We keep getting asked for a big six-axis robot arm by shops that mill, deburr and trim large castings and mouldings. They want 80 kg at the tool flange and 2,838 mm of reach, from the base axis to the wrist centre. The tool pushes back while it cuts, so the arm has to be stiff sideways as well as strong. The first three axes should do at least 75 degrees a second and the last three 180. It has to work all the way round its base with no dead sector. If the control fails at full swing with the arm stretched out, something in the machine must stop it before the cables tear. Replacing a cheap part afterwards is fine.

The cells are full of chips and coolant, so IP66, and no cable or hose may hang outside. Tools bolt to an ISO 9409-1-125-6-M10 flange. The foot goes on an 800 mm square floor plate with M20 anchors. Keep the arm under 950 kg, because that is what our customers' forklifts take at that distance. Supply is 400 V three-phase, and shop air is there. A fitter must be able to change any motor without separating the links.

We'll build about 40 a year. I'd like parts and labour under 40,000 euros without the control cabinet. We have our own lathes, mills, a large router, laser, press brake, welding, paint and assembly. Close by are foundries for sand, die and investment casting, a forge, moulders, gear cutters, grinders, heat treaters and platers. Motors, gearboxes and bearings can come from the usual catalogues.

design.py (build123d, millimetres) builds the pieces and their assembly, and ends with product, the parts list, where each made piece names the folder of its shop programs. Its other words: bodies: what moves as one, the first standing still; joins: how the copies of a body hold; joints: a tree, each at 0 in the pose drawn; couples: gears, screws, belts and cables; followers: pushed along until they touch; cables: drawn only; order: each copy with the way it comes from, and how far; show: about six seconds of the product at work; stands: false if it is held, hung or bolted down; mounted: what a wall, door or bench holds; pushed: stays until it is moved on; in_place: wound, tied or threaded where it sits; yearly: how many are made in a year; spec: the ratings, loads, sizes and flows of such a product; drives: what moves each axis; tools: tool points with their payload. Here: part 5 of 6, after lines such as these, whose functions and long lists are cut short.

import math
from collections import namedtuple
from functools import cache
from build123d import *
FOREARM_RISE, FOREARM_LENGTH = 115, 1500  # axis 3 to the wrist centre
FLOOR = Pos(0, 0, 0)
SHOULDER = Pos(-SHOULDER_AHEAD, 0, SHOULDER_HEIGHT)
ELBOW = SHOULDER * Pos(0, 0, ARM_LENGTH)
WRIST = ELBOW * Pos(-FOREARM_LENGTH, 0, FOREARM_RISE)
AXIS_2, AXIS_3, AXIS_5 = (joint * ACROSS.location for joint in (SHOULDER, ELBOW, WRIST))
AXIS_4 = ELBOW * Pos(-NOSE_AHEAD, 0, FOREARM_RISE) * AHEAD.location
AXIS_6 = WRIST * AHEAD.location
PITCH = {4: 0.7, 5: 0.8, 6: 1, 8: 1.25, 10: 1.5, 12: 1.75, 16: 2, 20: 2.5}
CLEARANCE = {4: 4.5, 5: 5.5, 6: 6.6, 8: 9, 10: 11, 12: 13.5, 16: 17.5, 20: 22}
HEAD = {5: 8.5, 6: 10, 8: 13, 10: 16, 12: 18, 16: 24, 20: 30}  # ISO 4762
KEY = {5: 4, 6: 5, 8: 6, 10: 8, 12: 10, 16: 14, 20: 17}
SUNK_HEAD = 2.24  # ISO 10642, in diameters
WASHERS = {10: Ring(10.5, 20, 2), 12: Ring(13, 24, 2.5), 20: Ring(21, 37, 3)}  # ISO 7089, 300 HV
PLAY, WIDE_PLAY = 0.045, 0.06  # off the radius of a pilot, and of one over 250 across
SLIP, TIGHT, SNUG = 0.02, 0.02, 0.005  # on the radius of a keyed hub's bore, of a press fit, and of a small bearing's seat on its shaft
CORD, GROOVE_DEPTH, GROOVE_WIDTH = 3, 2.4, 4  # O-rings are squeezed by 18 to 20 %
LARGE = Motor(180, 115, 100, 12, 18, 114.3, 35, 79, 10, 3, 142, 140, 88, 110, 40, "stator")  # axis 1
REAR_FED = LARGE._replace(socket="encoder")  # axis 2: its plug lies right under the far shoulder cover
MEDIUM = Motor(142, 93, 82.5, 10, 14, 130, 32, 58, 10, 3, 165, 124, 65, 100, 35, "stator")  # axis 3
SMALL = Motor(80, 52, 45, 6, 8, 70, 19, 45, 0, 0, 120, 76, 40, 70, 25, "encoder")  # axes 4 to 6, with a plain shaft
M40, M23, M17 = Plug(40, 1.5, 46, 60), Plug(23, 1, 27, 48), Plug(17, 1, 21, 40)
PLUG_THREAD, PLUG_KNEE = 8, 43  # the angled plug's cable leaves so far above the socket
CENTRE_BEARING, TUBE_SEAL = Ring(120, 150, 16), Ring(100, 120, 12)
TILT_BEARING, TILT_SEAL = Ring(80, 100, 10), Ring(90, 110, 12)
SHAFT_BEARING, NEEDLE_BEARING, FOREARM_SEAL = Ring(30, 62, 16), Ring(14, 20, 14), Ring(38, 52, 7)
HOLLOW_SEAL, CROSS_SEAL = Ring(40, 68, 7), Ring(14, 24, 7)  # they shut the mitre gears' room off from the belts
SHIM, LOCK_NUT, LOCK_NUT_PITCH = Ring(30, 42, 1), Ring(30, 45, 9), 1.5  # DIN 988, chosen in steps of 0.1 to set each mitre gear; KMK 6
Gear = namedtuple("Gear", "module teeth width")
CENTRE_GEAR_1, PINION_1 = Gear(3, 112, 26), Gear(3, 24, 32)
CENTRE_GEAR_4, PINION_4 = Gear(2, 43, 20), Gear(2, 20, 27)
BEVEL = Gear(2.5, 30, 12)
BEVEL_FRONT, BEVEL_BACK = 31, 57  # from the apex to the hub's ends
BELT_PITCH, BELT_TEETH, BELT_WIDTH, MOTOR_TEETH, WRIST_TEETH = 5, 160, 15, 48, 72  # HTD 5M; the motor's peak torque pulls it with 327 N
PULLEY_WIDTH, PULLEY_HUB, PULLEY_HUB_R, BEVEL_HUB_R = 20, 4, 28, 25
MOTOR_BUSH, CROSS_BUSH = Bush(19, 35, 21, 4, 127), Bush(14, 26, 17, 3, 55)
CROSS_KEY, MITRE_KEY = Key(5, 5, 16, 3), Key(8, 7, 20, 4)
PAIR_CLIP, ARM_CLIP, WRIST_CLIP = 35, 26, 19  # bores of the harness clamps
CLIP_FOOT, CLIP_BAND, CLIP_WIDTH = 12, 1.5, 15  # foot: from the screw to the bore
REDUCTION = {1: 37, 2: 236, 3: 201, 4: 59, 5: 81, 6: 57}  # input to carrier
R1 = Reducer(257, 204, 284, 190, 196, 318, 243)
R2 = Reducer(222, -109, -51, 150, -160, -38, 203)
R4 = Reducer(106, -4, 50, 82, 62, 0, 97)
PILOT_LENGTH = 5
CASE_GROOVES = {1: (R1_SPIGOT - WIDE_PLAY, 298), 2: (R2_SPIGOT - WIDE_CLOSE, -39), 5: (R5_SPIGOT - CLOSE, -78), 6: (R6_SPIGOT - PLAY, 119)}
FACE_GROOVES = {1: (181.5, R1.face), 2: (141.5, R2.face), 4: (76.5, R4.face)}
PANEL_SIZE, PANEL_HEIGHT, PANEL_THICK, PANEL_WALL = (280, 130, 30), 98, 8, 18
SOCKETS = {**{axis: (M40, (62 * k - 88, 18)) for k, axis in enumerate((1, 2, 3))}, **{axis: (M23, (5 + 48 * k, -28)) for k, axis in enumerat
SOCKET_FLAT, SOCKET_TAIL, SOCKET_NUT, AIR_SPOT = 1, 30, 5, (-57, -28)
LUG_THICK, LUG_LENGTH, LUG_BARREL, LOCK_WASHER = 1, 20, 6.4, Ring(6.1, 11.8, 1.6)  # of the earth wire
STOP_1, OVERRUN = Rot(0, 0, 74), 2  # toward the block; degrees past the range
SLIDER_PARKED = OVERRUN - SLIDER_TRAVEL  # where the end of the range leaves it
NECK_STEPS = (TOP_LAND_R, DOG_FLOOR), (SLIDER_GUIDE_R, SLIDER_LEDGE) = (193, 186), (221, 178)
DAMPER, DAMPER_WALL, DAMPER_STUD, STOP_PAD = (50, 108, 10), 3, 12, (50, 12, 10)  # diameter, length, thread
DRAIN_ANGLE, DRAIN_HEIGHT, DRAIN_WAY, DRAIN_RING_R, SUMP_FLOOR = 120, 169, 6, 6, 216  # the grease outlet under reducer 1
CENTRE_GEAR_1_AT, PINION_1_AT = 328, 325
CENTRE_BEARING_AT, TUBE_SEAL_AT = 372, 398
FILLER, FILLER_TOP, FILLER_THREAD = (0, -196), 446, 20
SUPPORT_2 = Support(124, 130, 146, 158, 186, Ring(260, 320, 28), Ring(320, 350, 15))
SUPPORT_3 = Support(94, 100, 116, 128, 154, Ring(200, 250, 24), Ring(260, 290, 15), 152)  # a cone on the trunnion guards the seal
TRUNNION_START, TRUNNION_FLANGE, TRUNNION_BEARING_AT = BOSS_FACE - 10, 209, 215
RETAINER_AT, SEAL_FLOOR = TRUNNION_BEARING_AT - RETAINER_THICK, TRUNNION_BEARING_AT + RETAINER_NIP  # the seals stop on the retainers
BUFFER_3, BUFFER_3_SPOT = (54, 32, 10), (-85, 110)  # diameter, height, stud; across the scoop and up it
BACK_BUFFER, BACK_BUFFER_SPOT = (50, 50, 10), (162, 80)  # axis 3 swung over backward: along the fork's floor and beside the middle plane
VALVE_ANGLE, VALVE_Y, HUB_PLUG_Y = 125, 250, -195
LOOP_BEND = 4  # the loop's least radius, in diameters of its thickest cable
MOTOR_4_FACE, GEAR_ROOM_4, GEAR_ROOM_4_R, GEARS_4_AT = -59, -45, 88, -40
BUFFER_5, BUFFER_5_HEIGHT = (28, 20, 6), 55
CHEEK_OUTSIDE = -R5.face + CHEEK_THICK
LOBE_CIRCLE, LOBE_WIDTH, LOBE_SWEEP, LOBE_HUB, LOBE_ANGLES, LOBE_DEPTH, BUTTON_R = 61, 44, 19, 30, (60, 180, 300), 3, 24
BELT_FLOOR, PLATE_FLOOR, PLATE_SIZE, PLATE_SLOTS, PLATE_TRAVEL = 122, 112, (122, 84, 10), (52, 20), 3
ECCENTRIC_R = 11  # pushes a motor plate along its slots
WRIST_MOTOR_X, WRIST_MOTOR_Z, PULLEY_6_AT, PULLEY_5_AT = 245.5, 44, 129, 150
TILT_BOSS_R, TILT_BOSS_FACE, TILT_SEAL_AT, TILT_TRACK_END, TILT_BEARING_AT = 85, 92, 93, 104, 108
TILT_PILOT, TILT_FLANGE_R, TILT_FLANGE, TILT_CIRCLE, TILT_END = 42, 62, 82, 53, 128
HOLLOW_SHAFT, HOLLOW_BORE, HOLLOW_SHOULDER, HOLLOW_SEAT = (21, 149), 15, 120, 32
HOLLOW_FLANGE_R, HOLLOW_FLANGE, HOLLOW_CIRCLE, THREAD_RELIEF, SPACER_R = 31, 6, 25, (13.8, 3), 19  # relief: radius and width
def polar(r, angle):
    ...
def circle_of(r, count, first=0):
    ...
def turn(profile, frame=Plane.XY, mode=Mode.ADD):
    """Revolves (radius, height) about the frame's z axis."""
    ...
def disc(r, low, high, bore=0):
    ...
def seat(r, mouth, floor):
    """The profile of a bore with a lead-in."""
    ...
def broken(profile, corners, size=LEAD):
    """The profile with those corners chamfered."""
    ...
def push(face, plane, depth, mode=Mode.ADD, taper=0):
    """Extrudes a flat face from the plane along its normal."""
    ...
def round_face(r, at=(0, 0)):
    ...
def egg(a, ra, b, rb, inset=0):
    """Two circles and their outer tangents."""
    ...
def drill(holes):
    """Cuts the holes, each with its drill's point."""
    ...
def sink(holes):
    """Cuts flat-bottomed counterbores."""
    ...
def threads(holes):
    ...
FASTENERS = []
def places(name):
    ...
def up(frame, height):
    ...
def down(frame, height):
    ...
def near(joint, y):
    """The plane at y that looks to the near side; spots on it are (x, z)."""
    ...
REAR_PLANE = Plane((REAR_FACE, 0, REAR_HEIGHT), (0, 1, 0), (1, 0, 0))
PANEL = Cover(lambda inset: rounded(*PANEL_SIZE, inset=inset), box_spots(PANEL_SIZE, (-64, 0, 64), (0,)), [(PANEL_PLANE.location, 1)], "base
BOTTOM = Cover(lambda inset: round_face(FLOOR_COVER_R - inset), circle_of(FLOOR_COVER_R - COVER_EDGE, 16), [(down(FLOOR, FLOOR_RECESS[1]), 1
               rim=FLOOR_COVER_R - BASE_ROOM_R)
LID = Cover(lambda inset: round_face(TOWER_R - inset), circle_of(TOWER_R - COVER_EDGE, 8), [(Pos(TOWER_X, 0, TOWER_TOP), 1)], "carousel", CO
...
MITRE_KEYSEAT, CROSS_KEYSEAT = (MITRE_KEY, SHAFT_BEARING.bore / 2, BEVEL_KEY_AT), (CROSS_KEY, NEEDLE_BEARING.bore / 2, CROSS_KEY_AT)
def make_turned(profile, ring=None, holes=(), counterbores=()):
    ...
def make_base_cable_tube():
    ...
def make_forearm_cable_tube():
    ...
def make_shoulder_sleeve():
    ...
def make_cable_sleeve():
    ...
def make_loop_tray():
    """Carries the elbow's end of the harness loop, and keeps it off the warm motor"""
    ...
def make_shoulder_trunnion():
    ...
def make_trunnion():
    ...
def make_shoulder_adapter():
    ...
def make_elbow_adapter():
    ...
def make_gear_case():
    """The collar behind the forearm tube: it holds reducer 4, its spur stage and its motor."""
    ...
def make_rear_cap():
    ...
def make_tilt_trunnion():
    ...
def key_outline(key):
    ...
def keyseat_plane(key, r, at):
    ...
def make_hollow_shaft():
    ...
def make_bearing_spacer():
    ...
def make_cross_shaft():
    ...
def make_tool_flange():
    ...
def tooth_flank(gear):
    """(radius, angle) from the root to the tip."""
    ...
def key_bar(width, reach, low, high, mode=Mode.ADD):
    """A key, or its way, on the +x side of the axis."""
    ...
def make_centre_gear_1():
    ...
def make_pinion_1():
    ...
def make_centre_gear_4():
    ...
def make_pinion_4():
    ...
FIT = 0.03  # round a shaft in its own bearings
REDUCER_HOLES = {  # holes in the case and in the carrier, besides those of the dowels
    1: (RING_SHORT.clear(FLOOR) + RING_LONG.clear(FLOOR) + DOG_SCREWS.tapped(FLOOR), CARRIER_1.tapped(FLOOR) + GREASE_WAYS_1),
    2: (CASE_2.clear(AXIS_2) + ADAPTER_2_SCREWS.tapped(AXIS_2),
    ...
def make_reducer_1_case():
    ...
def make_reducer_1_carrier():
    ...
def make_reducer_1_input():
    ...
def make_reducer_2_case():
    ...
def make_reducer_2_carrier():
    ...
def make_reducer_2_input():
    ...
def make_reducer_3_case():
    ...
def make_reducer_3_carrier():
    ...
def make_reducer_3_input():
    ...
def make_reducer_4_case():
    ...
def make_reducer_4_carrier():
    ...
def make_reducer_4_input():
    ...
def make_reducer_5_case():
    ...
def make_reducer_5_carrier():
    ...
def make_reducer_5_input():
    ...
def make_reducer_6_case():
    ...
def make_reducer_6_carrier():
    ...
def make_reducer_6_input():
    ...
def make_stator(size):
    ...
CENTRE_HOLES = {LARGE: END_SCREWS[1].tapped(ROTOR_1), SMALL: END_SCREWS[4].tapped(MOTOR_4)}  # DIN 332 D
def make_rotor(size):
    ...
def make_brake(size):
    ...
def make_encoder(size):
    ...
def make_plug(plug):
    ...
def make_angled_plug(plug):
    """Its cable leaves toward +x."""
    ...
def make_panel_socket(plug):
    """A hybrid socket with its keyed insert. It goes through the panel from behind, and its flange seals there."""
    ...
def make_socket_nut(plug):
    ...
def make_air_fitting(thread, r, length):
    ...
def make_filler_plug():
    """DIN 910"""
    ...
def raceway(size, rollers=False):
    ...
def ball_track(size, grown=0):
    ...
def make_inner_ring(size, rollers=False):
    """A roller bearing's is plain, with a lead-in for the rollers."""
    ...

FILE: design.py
def make_outer_ring(size, rollers=False):
    """With its rollers, or its balls and seals."""
    inner, lip, r = raceway(size, rollers) + FIT, size.outside / 2 - 0.14 * (size.outside - size.bore), size.outside / 2
    with BuildPart() as ring:
        turn(broken([(inner, 0.5), (lip, 0.5), (lip, 0), (r, 0), (r, size.width), (lip, size.width), (lip, size.width - 0.5), (inner, size.width - 0.5)], [3, 4], 0.3))
        if not rollers:
            turn(ball_track(size))
    return ring.part


def make_needle_bearing():
    return make_turned(broken(disc(NEEDLE_BEARING.outside / 2, 0, NEEDLE_BEARING.width, NEEDLE_BEARING.bore / 2 + 0.02), [1, 2], 0.4))


def make_shaft_seal(size):
    """The closed face lies on z = 0."""
    r, outer, w = size.bore / 2, size.outside / 2, size.width
    k = min(1, (outer - r) / 7)  # a slim seal has thinner walls
    return make_turned([(r + 1.5 * k, 0), (outer, 0), (outer, w - 1), (outer - 0.6, w), (outer - 2.5 * k, w), (outer - 2.5 * k, 2.5), (r + 3.5 * k, 2.5), (r + 4 * k, 0.7 * w),
                        (r + 1.5 * k, 0.7 * w), (r, 0.55 * w), (r, 0.5 * w), (r + 1.5 * k, 0.3 * w)])


def make_o_ring(r):
    with BuildPart() as ring:
        Torus(r - GROOVE_DEPTH + CORD / 2, CORD / 2)
    return ring.part


def make_face_o_ring(r):
    with BuildPart() as ring:
        Torus(r, CORD / 2)
    return ring.part


def pitch_radius(teeth):
    return teeth * BELT_PITCH / (2 * math.pi)


BELT_LAND, BELT_BACK = 0.57, 1.17  # from the pitch line
BELT_TOOTH = [(-1.45, 0), (-1.35, 1.1), (-0.6, 1.95), (0.6, 1.95), (1.35, 1.1), (1.45, 0)]  # along the belt, and below its land


def make_pulley(teeth, bore, flange=0):
    """The motor's pulley has flanges and guides the belt; the wrist's has none, so that the belt slides on."""
    r = pitch_radius(teeth) - BELT_LAND
    with BuildPart() as pulley:
        with BuildSketch(Plane.XY.offset(flange)):
            Circle(r)
            with PolarLocations(r, teeth):
                SlotOverall(4.4, 3.1, mode=Mode.SUBTRACT)
        extrude(amount=PULLEY_WIDTH - 2 * flange)
        for low in (0, PULLEY_WIDTH - flange) if flange else ():
            turn(disc(r + 2.5, low, low + flange))
        if flange:
            turn(disc(PULLEY_HUB_R, -PULLEY_HUB, 0))
        turn(seat(bore / 2, PULLEY_WIDTH, -PULLEY_HUB), mode=Mode.SUBTRACT)
    return pulley.part


def make_hollow_shaft_pulley():
    home = up(SHAFT_6, PULLEY_6_AT)
    with BuildPart() as pulley:
        add(make_pulley(WRIST_TEETH, HOLLOW_SEAT))
        turn(disc(HOLLOW_FLANGE_R + 0.5, 0, HOLLOW_FLANGE), mode=Mode.SUBTRACT)
        turn(seat(HOLLOW_SEAT / 2, HOLLOW_FLANGE, PULLEY_WIDTH), mode=Mode.SUBTRACT)
        sink(PULLEY_SCREWS.sunk(home, PULLEY_WIDTH - HOLLOW_FLANGE - PULLEY_SCREWS.grip))
        drill(PULLEY_SCREWS.clear(home))
    return pulley.part


def make_locking_bush(size):
    """Four screws draw two slit cones together, which grip shaft and hub."""
    heads = circle_of((size.bore + size.outside) / 4, 4, 45)
    with BuildPart() as bush:
        turn(broken(disc(size.outside / 2, 0, size.width, size.bore / 2), [0, 1], 0.5))
        key_bar(1, size.outside, 0, size.width, Mode.SUBTRACT)
        with BuildSketch(Plane.XY.offset(size.width)):
            with Locations(*heads):
                Circle(0.875 * size.screw)
                RegularPolygon(0.4 * size.screw, 6, major_radius=False, mode=Mode.SUBTRACT)
        extrude(amount=size.screw)
    return bush.part


def make_lock_nut():
    with BuildPart() as nut:
        turn(broken(disc(LOCK_NUT.outside / 2, 0, LOCK_NUT.width, LOCK_NUT.bore / 2), [1], 2))
        with PolarLocations(LOCK_NUT.outside / 2, 4):
            Box(4, 5, 2 * LOCK_NUT.width, mode=Mode.SUBTRACT)
    return nut.part


def on_belt(along, out):
    """The point so far round the pitch line from the back of the wrist pulley, and so far outside it. The teeth are evenly spaced."""
    big, small = pitch_radius(WRIST_TEETH), pitch_radius(MOTOR_TEETH)
    lean = math.asin((big - small) / BELT_SPAN)
    wrap, run = big * (math.pi / 2 + lean), BELT_SPAN * math.cos(lean)
    half = wrap + run + small * (math.pi / 2 - lean)
    along = along * 2 * half / (BELT_TEETH * BELT_PITCH) % (2 * half)
    side, along = (1, along) if along < half else (-1, 2 * half - along)
    if along < wrap:
        x, y = polar(big + out, 180 - math.degrees(along / big))
    elif along < wrap + run:
        x, y = (a + b for a, b in zip(polar(big + out, 90 - math.degrees(lean)), polar(along - wrap, -math.degrees(lean))))
    else:
        x, y = (a + b for a, b in zip(polar(small + out, math.degrees((half - along) / small)), (BELT_SPAN, 0)))
    return x, side * y


def make_belt():
    """Round the wrist pulley at the origin and the motor pulley on +x."""
    back = egg((0, 0), pitch_radius(WRIST_TEETH), (BELT_SPAN, 0), pitch_radius(MOTOR_TEETH), -BELT_BACK)
    teeth = Wire.make_polygon([on_belt(k * BELT_PITCH + along, -BELT_LAND - depth) for k in range(BELT_TEETH) for along, depth in BELT_TOOTH])
    with BuildPart() as belt:
        push(Face(back.wire(), [teeth]), Plane.XY.offset(-BELT_WIDTH / 2), BELT_WIDTH)
    return belt.part


def make_bevel_gear():
    """A straight mitre gear: its apex is the origin, its hub lies toward +z."""
    pitch = BEVEL.module * BEVEL.teeth / 2
    slant, back = math.sqrt(0.5), Gear(BEVEL.module, BEVEL.teeth * math.sqrt(2), 0)
    toe = 1 - BEVEL.width * slant / pitch
    flank = [(r - pitch / slant, math.radians(a) * r - 0.04) for r, a in tooth_flank(back)]  # (above the pitch cone, half thickness)
    flank[0] = (flank[0][0] - 0.5, flank[0][1])
    heel = [Vector(pitch + h * slant, side * t, pitch - h * slant) for side, points in ((1, flank), (-1, flank[::-1])) for h, t in points]
    root = (pitch - 1.25 * BEVEL.module * slant, pitch + 1.25 * BEVEL.module * slant)
    with BuildPart() as tooth:
        loft([Face(Wire.make_polygon([p * f for p in heel])) for f in (0.995, toe + 0.005)], ruled=True)
    with BuildPart() as gear:
        turn([(0, BEVEL_FRONT), (BEVEL_HUB_R, BEVEL_FRONT), (root[0] * toe, root[1] * toe), root, (root[0] - 6, root[1] + 6), (BEVEL_HUB_R, root[1] + 6), (BEVEL_HUB_R, BEVEL_BACK - 3),
              (SHIM.outside / 2, BEVEL_BACK - 3), (SHIM.outside / 2, BEVEL_BACK), (0, BEVEL_BACK)])
        with PolarLocations(0, BEVEL.teeth):
            add(tooth.part)
        turn(disc(SHAFT_BEARING.bore / 2 + SLIP, 0, BEVEL_BACK), mode=Mode.SUBTRACT)
        key_bar(MITRE_KEY.width, SHAFT_BEARING.bore / 2 + MITRE_KEY.height - MITRE_KEY.depth + 0.3, 0, BEVEL_BACK, Mode.SUBTRACT)
    return gear.part


def make_key(key):
    with BuildPart() as bar:
        push(key_outline(key), Plane.XY, key.height)
    return bar.part


def make_eccentric():
    """Drawn at half its throw."""
    with BuildPart() as eccentric:
        push(round_face(ECCENTRIC_R, (0, PLATE_TRAVEL)), Plane.XY, 6)
        push(hexagon(13), Plane.XY, PLATE_SIZE[2])
        turn(disc(3.1, 0, PLATE_SIZE[2]), mode=Mode.SUBTRACT)
    return eccentric.part


def make_buffer(size):
    d, height, stud = size
    return make_turned([(0, -1.6 * stud), (stud / 2, -1.6 * stud), (stud / 2, 0), (d / 2, 0), (d / 2, 0.8 * height), (0.4 * d, height), (0, height)])


def make_cable_clip(bore):
    """A rubber-lined harness clamp. Its foot lies on z = 0 round the screw, and the cables run along y."""
    outer, reach = bore / 2 + CLIP_BAND, bore / 2 + CLIP_FOOT
    with BuildPart() as clip:
        with BuildSketch(Plane.XZ):
            with Locations((reach, outer)):
                Circle(outer)
            Polygon((-8, 0), (reach - 2, 0), (reach - 2, 2 * CLIP_BAND), (-8, 2 * CLIP_BAND), align=None)
            with Locations((reach, outer)):
                Circle(bore / 2, mode=Mode.SUBTRACT)
        extrude(amount=CLIP_WIDTH / 2, both=True)
        turn(disc(CLEARANCE[6] / 2, 0, 2 * CLIP_BAND), mode=Mode.SUBTRACT)
    return clip.part


def make_cable_lug():
    """Its eye lies on z = 0 round the screw, and its barrel points to +x."""
    with BuildPart() as lug:
        push(egg((0, 0), 5.5, (LUG_LENGTH / 2, 0), 2), Plane.XY, LUG_THICK)
        turn(disc(LUG_BARREL / 2, LUG_LENGTH / 2 - 1, LUG_LENGTH), Plane.YZ.shift_origin((0, 0, LUG_BARREL / 2 + 0.3)))
        turn(disc(CLEARANCE[6] / 2, 0, LUG_THICK), mode=Mode.SUBTRACT)
    return lug.part


def make_lock_washer():
    """Drawn flat, as the screw presses it."""
    with BuildPart() as washer:
        turn(disc(LOCK_WASHER.outside / 2, 0, LOCK_WASHER.width, LOCK_WASHER.bore / 2))
        key_bar(0.5, LOCK_WASHER.outside, 0, LOCK_WASHER.width, Mode.SUBTRACT)
    return washer.part


def hexagon(across):
    with BuildSketch() as sketch:
        RegularPolygon(across / 2, 6, major_radius=False)
    return sketch.sketch


@cache
def make_fastener(name):
    group = next(group for group in FASTENERS if group.name == name)
    d, length = group.d, group.length
    shank = [(0, -length), (d / 2 - 0.6, -length), (d / 2, 0.6 - length), (d / 2, 0)]
    with BuildPart() as part:
        if group.kind == "Screw":  # ISO 4762
            turn(broken([*shank, (HEAD[d] / 2, 0), (HEAD[d] / 2, d), (0, d)], [5], 0.1 * d))
            push(hexagon(KEY[d]), Plane.XY.offset(d), -0.55 * d, Mode.SUBTRACT)
        elif group.kind == "Cover screw":  # ISO 7380
            turn([*shank, (4.75, 0), (4.75, 0.4), (4.3, 1.1), (3.3, 2), (1.9, 2.75), (0, 2.75)])
            push(hexagon(3), Plane.XY.offset(2.75), -2, Mode.SUBTRACT)
        elif group.kind == "Sunk screw":  # ISO 10642
            turn([*shank[:-1], (d / 2, (1 - SUNK_HEAD) * d / 2), (SUNK_HEAD * d / 2, 0), (0, 0)])
            push(hexagon(2.5), Plane.XY, -1.5, Mode.SUBTRACT)
        elif group.kind == "Plug":  # ISO 4026
            turn([*shank, (0, 0)])
            push(hexagon(d / 2), Plane.XY, -0.52 * d, Mode.SUBTRACT)
        elif group.kind == "Washer":  # ISO 7089
            turn(disc(WASHERS[d].outside / 2, 0, length, WASHERS[d].bore / 2))
        else:  # ISO 2338
            turn(broken(disc(d / 2, 0, length), [1, 2], 0.1 * d))
    return part.part


def fasteners(name):
    part = make_fastener(name)
    lift = Pos(0, 0, -float(name.rpartition("x")[2])) if name.startswith("Dowel") else Pos()
    return [place * lift * part for place in places(name)]


# ---------------------------------------------------------------- assembly

EARTH_PLACES = [*BASE_EARTH.places, *ARM_EARTH.places, *WRIST_EARTH.places, *EARTH.places]
LUGS = [up(place, -LUG_GRIP) * Rot(0, 0, angle) for place, angle in zip(EARTH_PLACES, (-120, 90, -90, 0))]
DAMPERS = [STOP_1 * damper_plane(way).location for way in (1, -1)]
STOP_PADS = [up(place, DAMPER[1]) for place in DAMPERS]
PANEL_FACE = up(PANEL.covers[0], PANEL_THICK)
REAR = ELBOW * REAR_PLANE.location
LOBES = near(WRIST, LOBE_DEPTH - CHEEK_OUTSIDE)
VALVE = SHOULDER * on_hub(VALVE_ANGLE, VALVE_Y).location
ELBOW_BUFFER, *SHOULDER_BUFFERS = [SHOULDER * plane.location for plane in (buffer_3_plane(), *stop_2_planes())]
BACK_BUFFERS = [SHOULDER * back_buffer_plane(side).location for side in (-1, 1)]
WRIST_BUFFERS = [WRIST * buffer_5_plane(way).location for way in (1, -1)]
FOREARM_BUFFERS = [AXIS_4 * buffer_4_plane(way).location for way in (1, -1)]
KEYS = [shaft * keyseat_plane(*at).location for shaft, at in ((SHAFT_6, MITRE_KEYSEAT), (SHAFT_5, CROSS_KEYSEAT), (INPUT_6, MITRE_KEYSEAT))]
MOTORS = {1: (LARGE, MOTOR_1), 2: (REAR_FED, MOTOR_2), 3: (MEDIUM, MOTOR_3), 4: (SMALL, MOTOR_4), 5: (SMALL, MOTOR_5), 6: (SMALL, MOTOR_6)}
RING_SUNK = GROOVE_DEPTH - CORD / 2  # a face O-ring's middle, below the face
PLUGS = {axis: frame * socket_of(size) * Rot(0, 0, 90) for axis, (size, frame) in MOTORS.items()}

if __name__ == "__main__":
    belt, bevel, shim, eccentric = make_belt(), make_bevel_gear(), make_turned(disc(SHIM.outside / 2, 0, SHIM.width, SHIM.bore / 2 + PLAY)), make_eccentric()
    clips = {bore: make_cable_clip(bore) for bore in (PAIR_CLIP, ARM_CLIP, WRIST_CLIP)}
    sockets, nuts = ({size: make(size) for size in (M40, M23)} for make in (make_panel_socket, make_socket_nut))
    shoulder_cover, middle_cover, elbow_cover = make_shoulder_cover(), make_middle_cover(), make_elbow_cover()
    shoulder_gasket, middle_gasket, elbow_gasket = make_shoulder_gasket(), make_middle_gasket(), make_elbow_gasket()

    small_stator, small_rotor, small_brake, small_encoder = make_stator(SMALL), make_rotor(SMALL), make_brake(SMALL), make_encoder(SMALL)
    large_plug, small_plug = make_angled_plug(M40), make_plug(M17)
    damper, stop_pad, arm_buffer, back_buffer, wrist_buffer = make_stop_damper(), make_buffer(STOP_PAD), make_buffer(BUFFER_3), make_buffer(BACK_BUFFER), make_buffer(BUFFER_5)
    motor_pulley, motor_bush = make_pulley(MOTOR_TEETH, MOTOR_BUSH.outside, 1.5), make_locking_bush(MOTOR_BUSH)
    shaft_inner, shaft_outer, lug, washer = make_inner_ring(SHAFT_BEARING), make_outer_ring(SHAFT_BEARING), make_cable_lug(), make_lock_washer()
    assembly = Compound(children=[
        FLOOR * make_base(),  # Base-1
        FLOOR * make_base_cable_tube(),  # Base cable tube-1
        up(FLOOR, CABLE_TUBE_1_GROOVE[1]) * make_o_ring(CABLE_TUBE_1_GROOVE[0]),  # Cable tube O-ring-1
        BOTTOM.covers[0] * make_floor_cover(),  # Floor cover-1
        BOTTOM.gaskets[0] * make_floor_gasket(),  # Floor gasket-1
        PANEL.covers[0] * make_connector_panel(),  # Connector panel-1
        PANEL.gaskets[0] * make_panel_gasket(),  # Panel gasket-1
        *[PANEL_FACE * Pos(*spot) * sockets[M40] for size, spot in SOCKETS.values() if size is M40],  # Panel socket M40
        *[PANEL_FACE * Pos(*spot) * sockets[M23] for size, spot in SOCKETS.values() if size is M23],  # Panel socket M23
        *[PANEL_FACE * Pos(*spot) * nuts[M40] for size, spot in SOCKETS.values() if size is M40],  # Socket nut M40
        *[PANEL_FACE * Pos(*spot) * nuts[M23] for size, spot in SOCKETS.values() if size is M23],  # Socket nut M23
        PANEL_FACE * Pos(*AIR_SPOT) * make_air_fitting(10, 11, 45),  # Air inlet-1
        *[clip.place * clips[PAIR_CLIP] for clip in CLIPS.values() if clip.bore == PAIR_CLIP],  # Cable clip 35
        *[clip.place * clips[ARM_CLIP] for clip in CLIPS.values() if clip.bore == ARM_CLIP],  # Cable clip 26
        CLIPS["wrist"].place * clips[WRIST_CLIP],  # Cable clip 19-1
        *[place * lug for place in LUGS],  # Cable lug
        *[up(place, -LOCK_WASHER.width) * washer for place in EARTH_PLACES],  # Lock washer
        CARRIER_1.plane * make_pressure_ring_1(),  # Pressure ring 1-1
        up(STOP_1, SLIDER_LEDGE) * Rot(0, 0, SLIDER_PARKED) * make_stop_slider(),  # Stop slider-1
        STOP_1 * make_stop_block(),  # Stop block-1
        *[place * damper for place in DAMPERS],  # Stop damper
        *[place * stop_pad for place in STOP_PADS],  # Stop pad
        DOG * make_stop_dog(),  # Stop dog-1

        FLOOR * make_carousel(),  # Carousel-1
        Pos(*FILLER, FILLER_TOP) * make_filler_plug(),  # Filler plug-1
        LID.covers[0] * make_tower_lid(),  # Tower lid-1
        LID.gaskets[0] * make_tower_gasket(),  # Tower gasket-1
        FLOOR * make_reducer_1_case(),  # Reducer 1 case-1
        FLOOR * make_reducer_1_carrier(),  # Reducer 1 carrier-1
        FLOOR * make_reducer_1_input(),  # Reducer 1 input-1
        up(FLOOR, CASE_GROOVES[1][1]) * make_o_ring(CASE_GROOVES[1][0]),  # Case 1 O-ring-1
        up(FLOOR, R1.face + RING_SUNK) * make_face_o_ring(FACE_GROOVES[1][0]),  # Carrier 1 O-ring-1
        up(SUMP.location, RING_SUNK) * make_face_o_ring(DRAIN_RING_R),  # Drain O-ring-1
        up(FLOOR, CENTRE_GEAR_1_AT) * make_centre_gear_1(),  # Centre gear 1-1
        ON_MOTOR[1] * make_pinion_1(),  # Pinion 1-1
        END_SCREWS[1].plane * make_end_washer_1(),  # End washer 1-1
        up(FLOOR, CENTRE_BEARING_AT) * make_inner_ring(CENTRE_BEARING),  # Centre bearing inner ring-1
        up(FLOOR, CENTRE_BEARING_AT) * make_outer_ring(CENTRE_BEARING),  # Centre bearing outer ring-1
        down(FLOOR, TUBE_SEAL_AT + TUBE_SEAL.width) * make_shaft_seal(TUBE_SEAL),  # Tube seal-1
        MOTOR_1 * make_stator(LARGE),  # Large motor stator-1
        ROTOR_1 * make_rotor(LARGE),  # Large motor rotor-1
        MOTOR_1 * make_brake(LARGE),  # Large motor brake-1
        MOTOR_1 * make_encoder(LARGE),  # Large motor encoder-1
        MOTOR_2 * make_stator(REAR_FED),  # Shoulder motor stator-1
        ROTOR_2 * make_rotor(REAR_FED),  # Shoulder motor rotor-1
        MOTOR_2 * make_brake(REAR_FED),  # Shoulder motor brake-1
        MOTOR_2 * make_encoder(REAR_FED),  # Shoulder motor encoder-1
        *[PLUGS[axis] * large_plug for axis in (1, 2, 3)],  # Plug M40

        AXIS_2 * make_reducer_2_case(),  # Reducer 2 case-1
        AXIS_2 * make_reducer_2_carrier(),  # Reducer 2 carrier-1
        AXIS_2 * make_reducer_2_input(),  # Reducer 2 input-1
        up(AXIS_2, CASE_GROOVES[2][1]) * make_o_ring(CASE_GROOVES[2][0]),  # Case 2 O-ring-1
        up(AXIS_2, R2.face + RING_SUNK) * make_face_o_ring(FACE_GROOVES[2][0]),  # Carrier 2 O-ring-1
        AXIS_2 * make_shoulder_adapter(),  # Shoulder adapter-1
        up(AXIS_2, ADAPTER_2_GROOVE[1]) * make_o_ring(ADAPTER_2_GROOVE[0]),  # Shoulder adapter O-ring-1
        AXIS_2 * make_shoulder_trunnion(),  # Shoulder trunnion-1
        up(AXIS_2, trunnion_groove(SUPPORT_2)[1]) * make_o_ring(trunnion_groove(SUPPORT_2)[0]),  # Shoulder trunnion O-ring-1
        AXIS_2 * make_shoulder_sleeve(),  # Shoulder sleeve-1
        up(AXIS_2, TRUNNION_BEARING_AT) * make_inner_ring(SUPPORT_2.bearing, True),  # Shoulder bearing inner ring-1
        up(AXIS_2, TRUNNION_BEARING_AT) * make_outer_ring(SUPPORT_2.bearing, True),  # Shoulder bearing outer ring-1
        down(AXIS_2, TRUNNION_BEARING_AT) * make_shoulder_retainer(),  # Shoulder retainer-1
        up(AXIS_2, RETAINER_AT - SUPPORT_2.seal.width) * make_shaft_seal(SUPPORT_2.seal),  # Shoulder seal-1

        SHOULDER * make_near_arm_half(),  # Near arm half-1
        SHOULDER * make_far_arm_half(),  # Far arm half-1
        FRONT.covers[0] * make_front_cover(),  # Front cover-1
        FRONT.gaskets[0] * make_front_gasket(),  # Front gasket-1
        *[place * shoulder_cover for place in LOWER.covers],  # Shoulder cover
        *[place * shoulder_gasket for place in LOWER.gaskets],  # Shoulder gasket
        *[place * middle_cover for place in MIDDLE.covers],  # Middle cover
        *[place * middle_gasket for place in MIDDLE.gaskets],  # Middle gasket
        *[place * elbow_cover for place in UPPER.covers],  # Elbow cover
        *[place * elbow_gasket for place in UPPER.gaskets],  # Elbow gasket
        ELBOW_BUFFER * arm_buffer,  # Elbow buffer-1
        *[place * arm_buffer for place in SHOULDER_BUFFERS],  # Shoulder buffer
        *[place * back_buffer for place in BACK_BUFFERS],  # Back buffer
        CARRIER_2.plane * make_pressure_ring_2(),  # Pressure ring 2-1
        VALVE * make_air_fitting(12, 12, 26),  # Relief valve-1

        ELBOW * make_elbow_housing(),  # Elbow housing-1
        HATCH.covers[0] * make_elbow_hatch(),  # Elbow hatch-1
        HATCH.gaskets[0] * make_hatch_gasket(),  # Hatch gasket-1
        REAR * make_rear_cap(),  # Rear cap-1
        up(REAR, REAR_LID_GROOVE[1]) * make_o_ring(REAR_LID_GROOVE[0]),  # Rear cap O-ring-1
        AXIS_3 * make_reducer_3_case(),  # Reducer 3 case-1
        AXIS_3 * make_reducer_3_carrier(),  # Reducer 3 carrier-1
        AXIS_3 * make_reducer_3_input(),  # Reducer 3 input-1
        AXIS_3 * make_elbow_adapter(),  # Elbow adapter-1
        up(AXIS_3, ADAPTER_3_GROOVE[1]) * make_o_ring(ADAPTER_3_GROOVE[0]),  # Elbow adapter O-ring-1
        MOTOR_3 * make_stator(MEDIUM),  # Medium motor stator-1
        ROTOR_3 * make_rotor(MEDIUM),  # Medium motor rotor-1
        MOTOR_3 * make_brake(MEDIUM),  # Medium motor brake-1
        MOTOR_3 * make_encoder(MEDIUM),  # Medium motor encoder-1
        AXIS_3 * make_trunnion(),  # Trunnion-1
        up(AXIS_3, trunnion_groove(SUPPORT_3)[1]) * make_o_ring(trunnion_groove(SUPPORT_3)[0]),  # Trunnion O-ring-1
        AXIS_3 * make_cable_sleeve(),  # Cable sleeve-1
        AXIS_3 * make_loop_tray(),  # Loop tray-1
        up(AXIS_3, TRUNNION_BEARING_AT) * make_inner_ring(SUPPORT_3.bearing, True),  # Trunnion bearing inner ring-1
        up(AXIS_3, TRUNNION_BEARING_AT) * make_outer_ring(SUPPORT_3.bearing, True),  # Trunnion bearing outer ring-1
        down(AXIS_3, TRUNNION_BEARING_AT) * make_elbow_retainer(),  # Elbow retainer-1
        up(AXIS_3, RETAINER_AT - SUPPORT_3.seal.width) * make_shaft_seal(SUPPORT_3.seal),  # Trunnion seal-1

        AXIS_4 * make_gear_case(),  # Gear case-1
        up(AXIS_4, GEAR_CASE_GROOVE[1]) * make_o_ring(GEAR_CASE_GROOVE[0]),  # Gear case O-ring-1
        AXIS_4 * make_forearm_cable_tube(),  # Forearm cable tube-1
        AXIS_4 * make_reducer_4_case(),  # Reducer 4 case-1
        AXIS_4 * make_reducer_4_carrier(),  # Reducer 4 carrier-1
        AXIS_4 * make_reducer_4_input(),  # Reducer 4 input-1
        up(AXIS_4, R4.face - RING_SUNK) * make_face_o_ring(FACE_GROOVES[4][0]),  # Carrier 4 O-ring-1
        down(AXIS_4, R4.face + PILOT_LENGTH) * make_shaft_seal(FOREARM_SEAL),  # Forearm seal-1
        up(AXIS_4, GEARS_4_AT + 1) * make_centre_gear_4(),  # Centre gear 4-1
        ON_MOTOR[4] * make_pinion_4(),  # Pinion 4-1
        END_SCREWS[4].plane * make_end_washer_4(),  # End washer 4-1
        *[frame * small_stator for frame in (MOTOR_4, MOTOR_5, MOTOR_6)],  # Small motor stator
        *[frame * small_rotor for frame in (MOTOR_4, ROTOR_5, ROTOR_6)],  # Small motor rotor
        *[frame * small_brake for frame in (MOTOR_4, MOTOR_5, MOTOR_6)],  # Small motor brake
        *[frame * small_encoder for frame in (MOTOR_4, MOTOR_5, MOTOR_6)],  # Small motor encoder
        *[PLUGS[axis] * small_plug for axis in (4, 5, 6)],  # Plug M17
        AXIS_4 * make_forearm_tube(),  # Forearm tube-1
        AXIS_4 * make_forearm_stop(),  # Forearm stop-1
        AXIS_4 * make_forearm_dog(),  # Forearm dog-1
        CARRIER_4.plane * make_pressure_ring_4(),  # Pressure ring 4-1

        WRIST * make_wrist_body(),  # Wrist body-1
        WRIST * make_wrist_cheek(),  # Wrist cheek-1
        LOBES * make_lobed_cap(),  # Lobed cap-1
        LOBES * make_cap_button(),  # Cap button-1
        up(LOBES, BUTTON_GROOVE[1]) * make_o_ring(BUTTON_GROOVE[0]),  # Button O-ring-1
        TOP.covers[0] * make_wrist_top_cover(),  # Wrist top cover-1
        TOP.gaskets[0] * make_wrist_top_gasket(),  # Wrist top gasket-1
        DARK.covers[0] * make_wrist_side_cover(),  # Wrist side cover-1
        DARK.gaskets[0] * make_wrist_side_gasket(),  # Wrist side gasket-1
        BELTS.covers[0] * make_belt_cover(),  # Belt cover-1
        BELTS.gaskets[0] * make_belt_gasket(),  # Belt gasket-1
        *[place * wrist_buffer for place in (*WRIST_BUFFERS, *FOREARM_BUFFERS)],  # Wrist buffer
        MOTOR_5 * make_raised_motor_plate(),  # Raised motor plate-1
        MOTOR_6 * make_motor_plate(),  # Motor plate-1
        *[up(place, -PLATE_SIZE[2]) * eccentric for place in ECCENTRIC_SCREWS.places],  # Belt eccentric
        *[ON_MOTOR[axis] * motor_pulley for axis in (5, 6)],  # Motor pulley
        *[up(ON_MOTOR[axis], -PULLEY_HUB) * motor_bush for axis in (5, 6)],  # Motor locking bush
        up(SHAFT_5, PULLEY_5_AT) * make_pulley(WRIST_TEETH, CROSS_BUSH.outside),  # Cross shaft pulley-1
        up(SHAFT_5, PULLEY_5_AT + 1) * make_locking_bush(CROSS_BUSH),  # Cross locking bush-1
        up(SHAFT_6, PULLEY_6_AT) * make_hollow_shaft_pulley(),  # Hollow shaft pulley-1
        *[up(frame, at + PULLEY_WIDTH / 2) * belt for frame, at in ((BELT_5, PULLEY_5_AT), (BELT_6, PULLEY_6_AT))],  # Toothed belt
        up(AXIS_5, TILT_SEAL_AT) * make_shaft_seal(TILT_SEAL),  # Tilt seal-1
        up(AXIS_5, TILT_BEARING_AT) * make_inner_ring(TILT_BEARING),  # Tilt bearing inner ring-1
        up(AXIS_5, TILT_BEARING_AT) * make_outer_ring(TILT_BEARING),  # Tilt bearing outer ring-1

        WRIST * make_tilt_housing(),  # Tilt housing-1
        AXIS_5 * make_tilt_trunnion(),  # Tilt trunnion-1
        up(AXIS_5, TILT_TRUNNION_GROOVE[1]) * make_o_ring(TILT_TRUNNION_GROOVE[0]),  # Tilt trunnion O-ring-1
        AXIS_5 * make_reducer_5_case(),  # Reducer 5 case-1
        AXIS_5 * make_reducer_5_carrier(),  # Reducer 5 carrier-1
        SHAFT_5 * make_reducer_5_input(),  # Reducer 5 input-1
        up(AXIS_5, CASE_GROOVES[5][1]) * make_o_ring(CASE_GROOVES[5][0]),  # Case 5 O-ring-1
        SHAFT_5 * make_cross_shaft(),  # Cross shaft-1
        SHAFT_6 * make_hollow_shaft(),  # Hollow shaft-1
        up(AXIS_5, NEEDLE_AT) * make_needle_bearing(),  # Needle bearing-1
        *[up(AXIS_5, at) * shaft_inner for at in (INNER_BEARING_AT, OUTER_BEARING_AT)],  # Shaft bearing inner ring
        *[up(AXIS_5, at) * shaft_outer for at in (INNER_BEARING_AT, OUTER_BEARING_AT)],  # Shaft bearing outer ring
        *[place * make_key(MITRE_KEY) for place in (KEYS[0], KEYS[2])],  # Mitre gear key
        KEYS[1] * make_key(CROSS_KEY),  # Key-1
        *[shaft * bevel for shaft in (SHAFT_6, INPUT_6)],  # Mitre gear
        *[up(shaft, BEVEL_BACK) * shim for shaft in (SHAFT_6, INPUT_6)],  # Shim
        SHAFT_6 * make_bearing_spacer(),  # Bearing spacer-1
        down(SHAFT_6, BEVEL_FRONT) * make_lock_nut(),  # Lock nut-1
        END_SCREWS[6].plane * make_end_washer_6(),  # End washer 6-1
        down(AXIS_5, TILT_END) * make_shaft_seal(HOLLOW_SEAL),  # Hollow shaft seal-1
        down(AXIS_5, HOLLOW_SHAFT[0] + CROSS_SEAL.width) * make_shaft_seal(CROSS_SEAL),  # Cross shaft seal-1
        AXIS_6 * make_reducer_6_case(),  # Reducer 6 case-1
        AXIS_6 * make_reducer_6_carrier(),  # Reducer 6 carrier-1
        INPUT_6 * make_reducer_6_input(),  # Reducer 6 input-1
        up(AXIS_6, CASE_GROOVES[6][1]) * make_o_ring(CASE_GROOVES[6][0]),  # Case 6 O-ring-1
        AXIS_6 * make_tool_flange(),  # Tool flange-1

        *fasteners("Cover screw M5x16"),  # Cover screw M5x16
        *fasteners("Cover screw M5x20"),  # Cover screw M5x20
        *fasteners("Dowel 8x20"),  # Dowel 8x20
        *fasteners("Dowel 8x40"),  # Dowel 8x40
        *fasteners("Dowel 12x30"),  # Dowel 12x30
        *fasteners("Dowel 12x60"),  # Dowel 12x60
        *fasteners("Plug M8x10"),  # Plug M8x10
        *fasteners("Plug M10x10"),  # Plug M10x10
        *fasteners("Plug M12x10"),  # Plug M12x10
        *fasteners("Plug M16x10"),  # Plug M16x10
        *fasteners("Plug M16x12"),  # Plug M16x12
        *fasteners("Screw M5x12"),  # Screw M5x12
        *fasteners("Screw M5x16"),  # Screw M5x16
        *fasteners("Screw M6x10"),  # Screw M6x10
        *fasteners("Screw M6x12"),  # Screw M6x12
        *fasteners("Screw M6x16"),  # Screw M6x16
        *fasteners("Screw M6x20"),  # Screw M6x20
        *fasteners("Screw M6x25"),  # Screw M6x25
        *fasteners("Screw M6x30"),  # Screw M6x30
        *fasteners("Screw M8x30"),  # Screw M8x30
        *fasteners("Screw M8x60"),  # Screw M8x60
        *fasteners("Screw M8x70"),  # Screw M8x70
        *fasteners("Screw M10x25"),  # Screw M10x25
        *fasteners("Screw M10x30"),  # Screw M10x30
        *fasteners("Screw M10x40"),  # Screw M10x40
        *fasteners("Screw M10x45"),  # Screw M10x45
        *fasteners("Screw M12x30"),  # Screw M12x30
        *fasteners("Screw M12x35"),  # Screw M12x35
        *fasteners("Screw M12x60"),  # Screw M12x60
        *fasteners("Screw M12x80"),  # Screw M12x80
        *fasteners("Screw M12x100"),  # Screw M12x100
        *fasteners("Screw M12x120"),  # Screw M12x120
        *fasteners("Screw M16x60"),  # Screw M16x60
        *fasteners("Screw M16x65"),  # Screw M16x65
        *fasteners("Screw M16x70"),  # Screw M16x70
        *fasteners("Screw M20x300"),  # Screw M20x300
        *fasteners("Sunk screw M4x12"),  # Sunk screw M4x12
        *fasteners("Washer M10"),  # Washer M10
        *fasteners("Washer M12"),  # Washer M12
        *fasteners("Washer M20"),  # Washer M20
    ])


# ---------------------------------------------------------------- product

LINK_PAINT, BLACK_PAINT, COVER_PAINT, PALE = "#c6c9d4 paint", "#232325 paint", "#b2b0b5 paint", "#d9d7d2 paint"
CAST, BAR, SHEET, ACETAL, PLATE_STEEL = "aluminium A356", "aluminium 6061-T6", "aluminium 5052-H32", "acetal (POM)", "structural steel S355"
ALLOY_STEEL, GEAR_STEEL, SHAFT_STEEL, HARD_PLATE = "alloy steel 42CrMo4", "case-hardening steel 16MnCr5", "hardened shaft steel", "wear steel 450 HB"
X, Y, Z = Vector(1, 0, 0), Vector(0, 1, 0), Vector(0, 0, 1)
COVERS = {("Connector panel", "Panel gasket"): PANEL, ("Floor cover", "Floor gasket"): BOTTOM, ("Tower lid", "Tower gasket"): LID, ("Front cover", "Front gasket"): FRONT,
          ("Shoulder cover", "Shoulder gasket"): LOWER,
          ("Middle cover", "Middle gasket"): MIDDLE, ("Elbow cover", "Elbow gasket"): UPPER, ("Elbow hatch", "Hatch gasket"): HATCH, ("Wrist top cover", "Wrist top gasket"): TOP,
          ("Wrist side cover", "Wrist side gasket"): DARK, ("Belt cover", "Belt gasket"): BELTS}
STANDARDS = {"Screw": "ISO4762", "Cover screw": "ISO7380", "Sunk screw": "ISO10642", "Plug": "ISO4026", "Dowel": "ISO2338", "Washer": "ISO7089"}
BRIGHT = ("Dowel", "Washer", RING_SHORT.name, GREASE_5[0].name)
PINS_IN = {"Near arm half": ARM_PINS, "Elbow housing": COLLAR_PIN, "Forearm tube": WRIST_PIN, "Wrist body": CHEEK_PINS,
           **{f"Reducer {axis} {part}": pins[axis] for part, pins in (("case", CASE_PINS), ("carrier", CARRIER_PINS)) for axis in pins}}
MOTOR_NAMES = {LARGE: "Large motor", REAR_FED: "Shoulder motor", MEDIUM: "Medium motor", SMALL: "Small motor"}

# What each motor is sold as, its rated and peak torque in N m, its top speed in rpm, and the grams of stator, rotor, brake and encoder
# All are wound for speed, at 1.6 N m/A or less: at 3,400 rpm the back-EMF is 329 V of the 400. Axes 1 to 3 give their rated torque without end up to
# 1,500 to 1,800 rpm; at top speed it is short-time duty, for the 4 s that the longest move takes.
# Motors 1 to 4 close gear rooms, and their own shaft seals keep the grease from their brakes. The small motor's seal also runs dry, on axes 5 and 6
MOTOR_DATA = {LARGE: ("AC servo motor 400 V 6.3 kW 25 A, 3400 rpm at most, 180 flange, with FKM shaft seal, 24 V brake 72 Nm, absolute encoder and PTC thermal protector", 40, 100, 3400, (16500, 7000, 4200, 600)),
              MEDIUM: ("AC servo motor 400 V 4.4 kW 14.5 A, 3400 rpm at most, 142 flange, with FKM shaft seal, 24 V brake 36 Nm, absolute encoder and PTC thermal protector", 23, 60, 3400, (9800, 3900, 2400, 500)),
              SMALL: ("AC servo motor 400 V 1.3 kW 3.5 A, 4500 rpm at most, 80 flange, with PTFE shaft seal, 24 V brake 4.5 Nm, absolute encoder and PTC thermal protector", 4.2, 12.5, 4500, (2700, 900, 650, 250))}
MOTOR_DATA[REAR_FED] = (f"{MOTOR_DATA[LARGE][0]}, angled socket at the rear", *MOTOR_DATA[LARGE][1:])
REDUCER_GRAMS = {1: (53000, 93000, 3700), 2: (49000, 63000, 1900), 3: (12500, 26000, 900), 4: (4700, 8500, 1500), 5: (3700, 8700, 250), 6: (2700, 6800, 700)}  # case, carrier, input
GEARING = {1: REDUCTION[1] * CENTRE_GEAR_1.teeth / PINION_1.teeth, 2: REDUCTION[2], 3: REDUCTION[3] - 1, 4: REDUCTION[4] * CENTRE_GEAR_4.teeth / PINION_4.teeth,
           5: (REDUCTION[5] - 1) * WRIST_TEETH / MOTOR_TEETH, 6: REDUCTION[6] * WRIST_TEETH / MOTOR_TEETH}
EFFICIENCY = 0.82
SPEEDS = {1: 100, 2: 85, 3: 100, 4: 200, 5: 200, 6: 300}  # degrees a second


def made(material, finish, *names):
    return {name: {"folder": name.lower().replace(" ", "_"), "material": material, "finish": finish} for name in names}


def bought(what, material, finish, grams, **more):
    return {"bought": what, "material": material, "finish": finish, "grams": grams, **more}


def thread(male, d, pitch, length, frame=FLOOR):
    return [{"male": male, "d": d, "pitch": pitch, "from": list(frame.position), "to": list(up(frame, length).position)}]


def motor_pieces(size):
    what, *_, grams = MOTOR_DATA[size]
    pieces = {f"{MOTOR_NAMES[size]} {part}": bought(what, "steel", finish, mass) for part, finish,
              mass in zip(("stator", "rotor", "brake", "encoder"), ("black paint", "ground steel", "dark grey paint", "#8c1c18 plastic"), grams)}
    socket = M17 if size is SMALL else M40
    pieces[f"{MOTOR_NAMES[size]} {size.socket}"]["threads"] = thread(True, socket.thread, socket.pitch, PLUG_THREAD, socket_of(size))
    if size in CENTRE_HOLES:
        pieces[f"{MOTOR_NAMES[size]} rotor"]["threads"] = threads(CENTRE_HOLES[size])
    return pieces


def reducer_pieces(axis, size):
    # Forearm and payload tilt reducer 4 with 1,850 N m at rest, and 3,000 as axis 3 starts; one with ball bearings would not do.
    bearings = "crossed-roller main bearing for 3,300 Nm of tilt" if axis == 4 else "main bearings"
    what = f"{'hollow ' if axis in (1, 4) else ''}cycloidal reducer {REDUCTION[axis]}:1, {2 * size.rim} across, with {bearings}, seals, {'stop seat, ' * (axis == 1)}grease ways and dowel holes"
    pieces = {f"Reducer {axis} {part}": bought(what, "steel", finish, mass) for part, finish, mass in zip(("case", "carrier", "input"), (PALE, PALE, "ground steel"), REDUCER_GRAMS[axis])}
    for part, holes in zip(("case", "carrier", "input"), (*REDUCER_HOLES[axis], END_SCREWS[6].tapped(INPUT_6) * (axis == 6))):
        if threads(holes):
            pieces[f"Reducer {axis} {part}"]["threads"] = threads(holes)
    return pieces


def bearing_pieces(name, kind, size, grams):
    what = f"{kind}, {size.bore} x {size.outside} x {size.width}"
    return {f"{name} {ring} ring": bought(what, "bearing steel", "ground steel", round(grams * share)) for ring, share in (("inner", 0.4), ("outer", 0.6))}


def seal_piece(size, grams):
    return bought(f"rotary shaft seal {size.bore} x {size.outside} x {size.width}, type AS with dust lip, FKM", "rubber FKM", "#4a3226 rubber", grams)


def o_ring_piece(at, inside=GROOVE_DEPTH):
    bore = 2 * (at[0] - inside)
    return bought(f"O-ring {bore:.0f} x {CORD}", "rubber NBR", "black rubber", round(0.027 * bore, 1))


def key_piece(key, grams):
    return bought(f"parallel key DIN6885 A {key.width} x {key.height} x {key.length}, steel C45", "steel C45", "bright steel", grams)


def bush_piece(size, grams):
    return bought(f"keyless taper locking bush (shaft clamp) {size.bore} x {size.outside} x {size.width + size.screw}, with four screws, for {size.torque} Nm", "steel", "bright steel", grams)


def buffer_piece(size, grams, finish="#e23b2e plastic"):
    d, height, stud = size
    return bought(f"polyurethane stop buffer {d} x {height} with steel stud M{stud}", "polyurethane", finish, grams, threads=thread(True, stud, PITCH[stud], -1.6 * stud))


def socket_pieces(size, amperes, grams):
    what = f"M{size.thread} hybrid panel socket for rear mounting, with seal and jam nut, coded for its axis, 630 V {amperes} A, IP67"
    return {f"Panel socket M{size.thread}": bought(what, "brass", "nickel", grams[0], threads=thread(True, size.thread, size.pitch, 22)),
            f"Socket nut M{size.thread}": bought(what, "brass", "nickel", grams[1], threads=thread(False, size.thread, size.pitch, SOCKET_NUT))}


def one(*names):
    return [f"{name}-1" for name in names]


def numbered(name, *numbers):
    return [f"{name}-{number}" for number in numbers]


def motor(axis, *parts):
    size = MOTORS[axis][0]
    number = [k for k in MOTORS if MOTORS[k][0] is size].index(axis) + 1
    return [f"{MOTOR_NAMES[size]} {part}-{number}" for part in parts or ("stator", "rotor", "brake", "encoder")]


def plug(axis):
    return f"Plug M40-{axis}" if axis < 4 else f"Plug M17-{axis - 3}"


def motor_case(axis):
    return [*motor(axis, "stator", "brake", "encoder"), plug(axis)]


def reducer(axis):
    return one(*[f"Reducer {axis} {part}" for part in ("case", "carrier", "input")])


def bearing(name, number=1):
    return [f"{name} {ring} ring-{number}" for ring in ("inner", "outer")]


def clip_copy(clip):
    return f"Cable clip {clip.bore}-{[other for other in CLIPS.values() if other.bore == clip.bore].index(clip) + 1}"


def panel_parts(name):
    return [copy for size in (M40, M23) for copy in numbered(f"{name} M{size.thread}", 1, 2, 3)]


def fixed_on(body):
    covers = [f"{name}-{k + 1}" for names, cover in COVERS.items() if cover.screws[0].body == body for name in names for k in range(len(cover.seats))]
    return covers + [clip_copy(clip) for clip in CLIPS.values() if clip.body == body] + [copy for group in FASTENERS if group.body == body for copy in group.copies]


def hinge(name, on, frame, moves=None, way=1, **more):
    return {"name": name, "type": "hinge", "on": on, "moves": moves or name, "at": list(frame.position), "axis": list(Plane(frame).z_dir * way), **more}


def drive(axis, **more):
    _, rated, peak, _, _ = MOTOR_DATA[MOTORS[axis][0]]
    return {"joint": f"axis {axis}", "by": motor(axis, "stator", "rotor"), "rated": round(rated * GEARING[axis] * EFFICIENCY), "peak": round(peak * GEARING[axis] * EFFICIENCY),
            "speed": SPEEDS[axis], "brake": True, **more}


def geared(axis, follows, ratio, output):
    return {"follows": follows, "drive": f"axis {axis}", "ratio": ratio, "between": one(f"Reducer {axis} input", f"Reducer {axis} {output}"), "unit": True}


def put(copies, way=None, travel=None):
    step = {"put": [copies] if isinstance(copies, str) else copies}
    return step if way is None else {**step, "from": list(Plane(way).z_dir if isinstance(way, Location) else way), "travel": travel}


def drive_in(*groups):
    """Washers go in before their screws."""
    return [put(each.copies, group.out, group.length + 2) for group in groups for each in (group.washers, group) if each]


def press_dowels(axis):
    return drive_in(CASE_PINS[axis], CARRIER_PINS[axis])


def thread_in(copy, *moves):
    """For what is fitted by hand inside a link: its moves, from its place outward."""
    return {"put": [copy], "path": [list(move) for move in moves]}


def clamp(name, *moves):
    clip = CLIPS[name]
    return [thread_in(clip_copy(clip), *moves) if moves else put(clip_copy(clip), clip.place, 6), *drive_in(clip.screw)]


def earth(screws, *numbers):
    return [put(numbered("Cable lug", *numbers), screws.out, 10), put(numbered("Lock washer", *numbers), screws.out, 10), *drive_in(screws)]


def buffers(name, seats, first=1):
    return [put(f"{name}-{k}", place, 18) for k, place in enumerate(seats, first)]


def aside(name, way, travel, *steps):
    return [{"group": name, "steps": list(steps)}, put(f"@{name}", way, travel)]


def ring_on(name):
    return {"put": [name], "in_place": "opened"}


def close(*covers):
    steps = []
    for (name, gasket), cover in COVERS.items():
        for k, screws in enumerate(cover.screws if cover in covers else []):
            steps += [put(f"{gasket}-{k + 1}", screws.out, 30), put(f"{name}-{k + 1}", screws.out, 30), *drive_in(screws)]
    return steps


def far_support(trunnion, sleeve, race, screws):
    return [*aside(trunnion.lower(), Y, 90, put(one(trunnion)), ring_on(f"{trunnion} O-ring-1"), put(one(f"{race} inner ring"), Y, 50), put(one(sleeve), Y, 90)), *drive_in(screws)]


def end_washer(axis):
    return [put(f"End washer {axis}-1", END_SCREWS[axis].out, 20), *drive_in(END_SCREWS[axis])]


def wrist_motor(axis, plate, screws, plate_screws):
    k = axis - 4
    return [*aside(f"drive {axis}", Y, 280, put(one(plate)), put(motor(axis), -Y, 60), *drive_in(screws),
                   *aside(f"pulley {axis}", Y, 40, put(f"Motor pulley-{k}"), put(f"Motor locking bush-{k}", Y, 30))),
            *drive_in(plate_screws), put(plug(axis), PLUGS[axis], 12)]


Corner = namedtuple("Corner", "body at thickest bend")


def leg(body, *points, thickest=0, bend=3.3):
    """Corners of a cable's way on one body, to be rounded to `bend` diameters. A bundle bends as its thickest cable does."""
    return [Corner(body, Vector(point), thickest, bend) for point in points]


def headings(corners):
    return [(b.at - a.at).normalized() for a, b in zip(corners, corners[1:])]


def cable(d, corners, finish="#e07a1f rubber"):
    ways = headings(corners)
    through = [(*corners[0][:2], ways[0])]
    for (body, point, thickest, bend), before, after in zip(corners[1:], ways, ways[1:]):
        r, half = bend * max(d, thickest), math.radians(before.get_angle(after)) / 2
        if half < 0.01:
            through.append((body, point, before))
            continue
        middle = point + (after - before).normalized() * r * (1 / math.cos(half) - 1)
        through += [(body, point - before * r * math.tan(half), before), *[(body, middle, (before + after).normalized())] * (half > 0.35), (body, point + after * r * math.tan(half), after)]
    through = [p for p, q in zip(through, [*through[1:], corners[-1]]) if (p[1] - q[1]).length > 2] + [(*corners[-1][:2], ways[-1])]
    return {"d": d, "finish": finish, "through": [[body, [round(v, 2) for v in point], [round(v, 4) for v in way]] for body, point, way in through]}


def strand(corners, r, angle):
    """One cable of a bundle that starts toward -x: it lies so far from the bundle's middle, and keeps its place through every bend."""
    ways, beside, shifted = headings(corners), Vector(0, *polar(r, angle)), []
    for corner, before, after in zip(corners, [ways[0], *ways], [*ways, ways[-1]]):
        shift = beside - before * (beside.dot(after) / (1 + before.dot(after)))
        shifted.append(corner._replace(at=corner.at + shift))
        beside = shift - after * shift.dot(after)
    return shifted


def on(frame, *points):
    return [(frame * Pos(*point)).position for point in points]


def round_axis_3(*points):
    """Each point is a radius, an angle from behind over the top, and a height on the axis."""
    return on(AXIS_3, *[(*polar(r, -angle), height) for r, angle, height in points])


def from_panel(axis, *points):
    return leg("base", *on(PANEL_FACE * Pos(*SOCKETS[axis][1], -PANEL_THICK - SOCKET_TAIL), (0, 0, 0), (0, 0, -30)), *points)


def to_plug(axis, run):
    return on(PLUGS[axis], *[(M40.length + out, 0, PLUG_KNEE) if axis < 4 else (0, 0, M17.length + out) for out in (run, 0)])


def to_lug(k, run):
    return on(LUGS[k], (LUG_LENGTH + run, 0, 3.5), (LUG_LENGTH, 0, 3.5))


# Both bundles hang in a loop in the base, so that the 180 degrees of axis 1 twist a metre of cable.
PAIR = (leg("base", CLIPS["base pair"].at(-30), CLIPS["base pair"].at(150), (-130, -55, 29), (6, -21, 29), (6, -21, 225))
        + leg("carousel", (6, -21, 400), (6, -21, 450), (50, -48, 560), CLIPS["neck"].at(73), CLIPS["neck"].at(-14)))
# Beside motor 2 the bundle turns back on itself. That bend rolls round the motor at half the speed of axis 2, and the bundle runs in the sleeve, clear of the brake.
RISER = (leg("base", CLIPS["base"].at(30), CLIPS["base"].at(-115), (-115, 100, 32), (-10, 20, 32), (-10, 20, 225), thickest=14)
         + leg("carousel", (-10, 20, 400), (-10, 20, 600), CLIPS["drum"].at(60), CLIPS["drum"].at(-85),
               *on(SHOULDER, (-140, 20, 15), (-118, 150, 15), (-67, 154, 86), (26, 160, 84)), thickest=14)
         + leg("upper arm", *on(SHOULDER, (26, 282, 83)), CLIPS["shoulder"].at(14), CLIPS["shoulder"].at(-16), CLIPS["arm"].at(-284), CLIPS["arm"].at(-130), thickest=14))
# Between the hub's clamp and the tray's, 0.6 m of the bundle lies in a U round axis 3: one leg under the cover, one on the tray, the bend in the sleeve.
# That bend rolls at half the speed of the axis, so the cables are bent and not twisted. From the tray to the keel they lie still
OVER_THE_ELBOW = (leg("upper arm", CLIPS["arm"].at(130), CLIPS["elbow hub"].at(-50), thickest=14)
                  + leg("upper arm", CLIPS["elbow hub"].at(42), *round_axis_3((100, 10, 268), (97, 60, 283), (78, 120, 273)), thickest=14, bend=LOOP_BEND)
                  + leg("elbow", *round_axis_3((80, 160, 197), (84, 120, 126), (100, 76, 110)), CLIPS["tray"].at(-38), thickest=14, bend=LOOP_BEND)
                  + leg("elbow", CLIPS["tray"].at(35), *round_axis_3((100, -50, 108), (105, -105, 84)), CLIPS["keel"].at(-62), CLIPS["keel"].at(10), thickest=14))
# Axis 4 twists the 1.1 m between the keel's clamp and the wrist's.
FOREARM = (leg("elbow", *on(ELBOW, (-280, 0, FOREARM_RISE), (-430, 0, FOREARM_RISE)), thickest=9)
           + leg("forearm", *on(WRIST, (760, 0, 0), (470, 0, 0)), CLIPS["wrist"].at(24), CLIPS["wrist"].at(-8), thickest=9))
LAY = {3: (6, 150), 4: (8.5, 260), 5: (8.5, 40), 6: (8.5, 330), "earth": (10.5, 84)}  # each cable's place in the bundle
IN_THE_ARM = {name: strand(RISER + OVER_THE_ELBOW, *place) for name, place in LAY.items()}
EARTH_WIRE = "#8fb82e rubber"
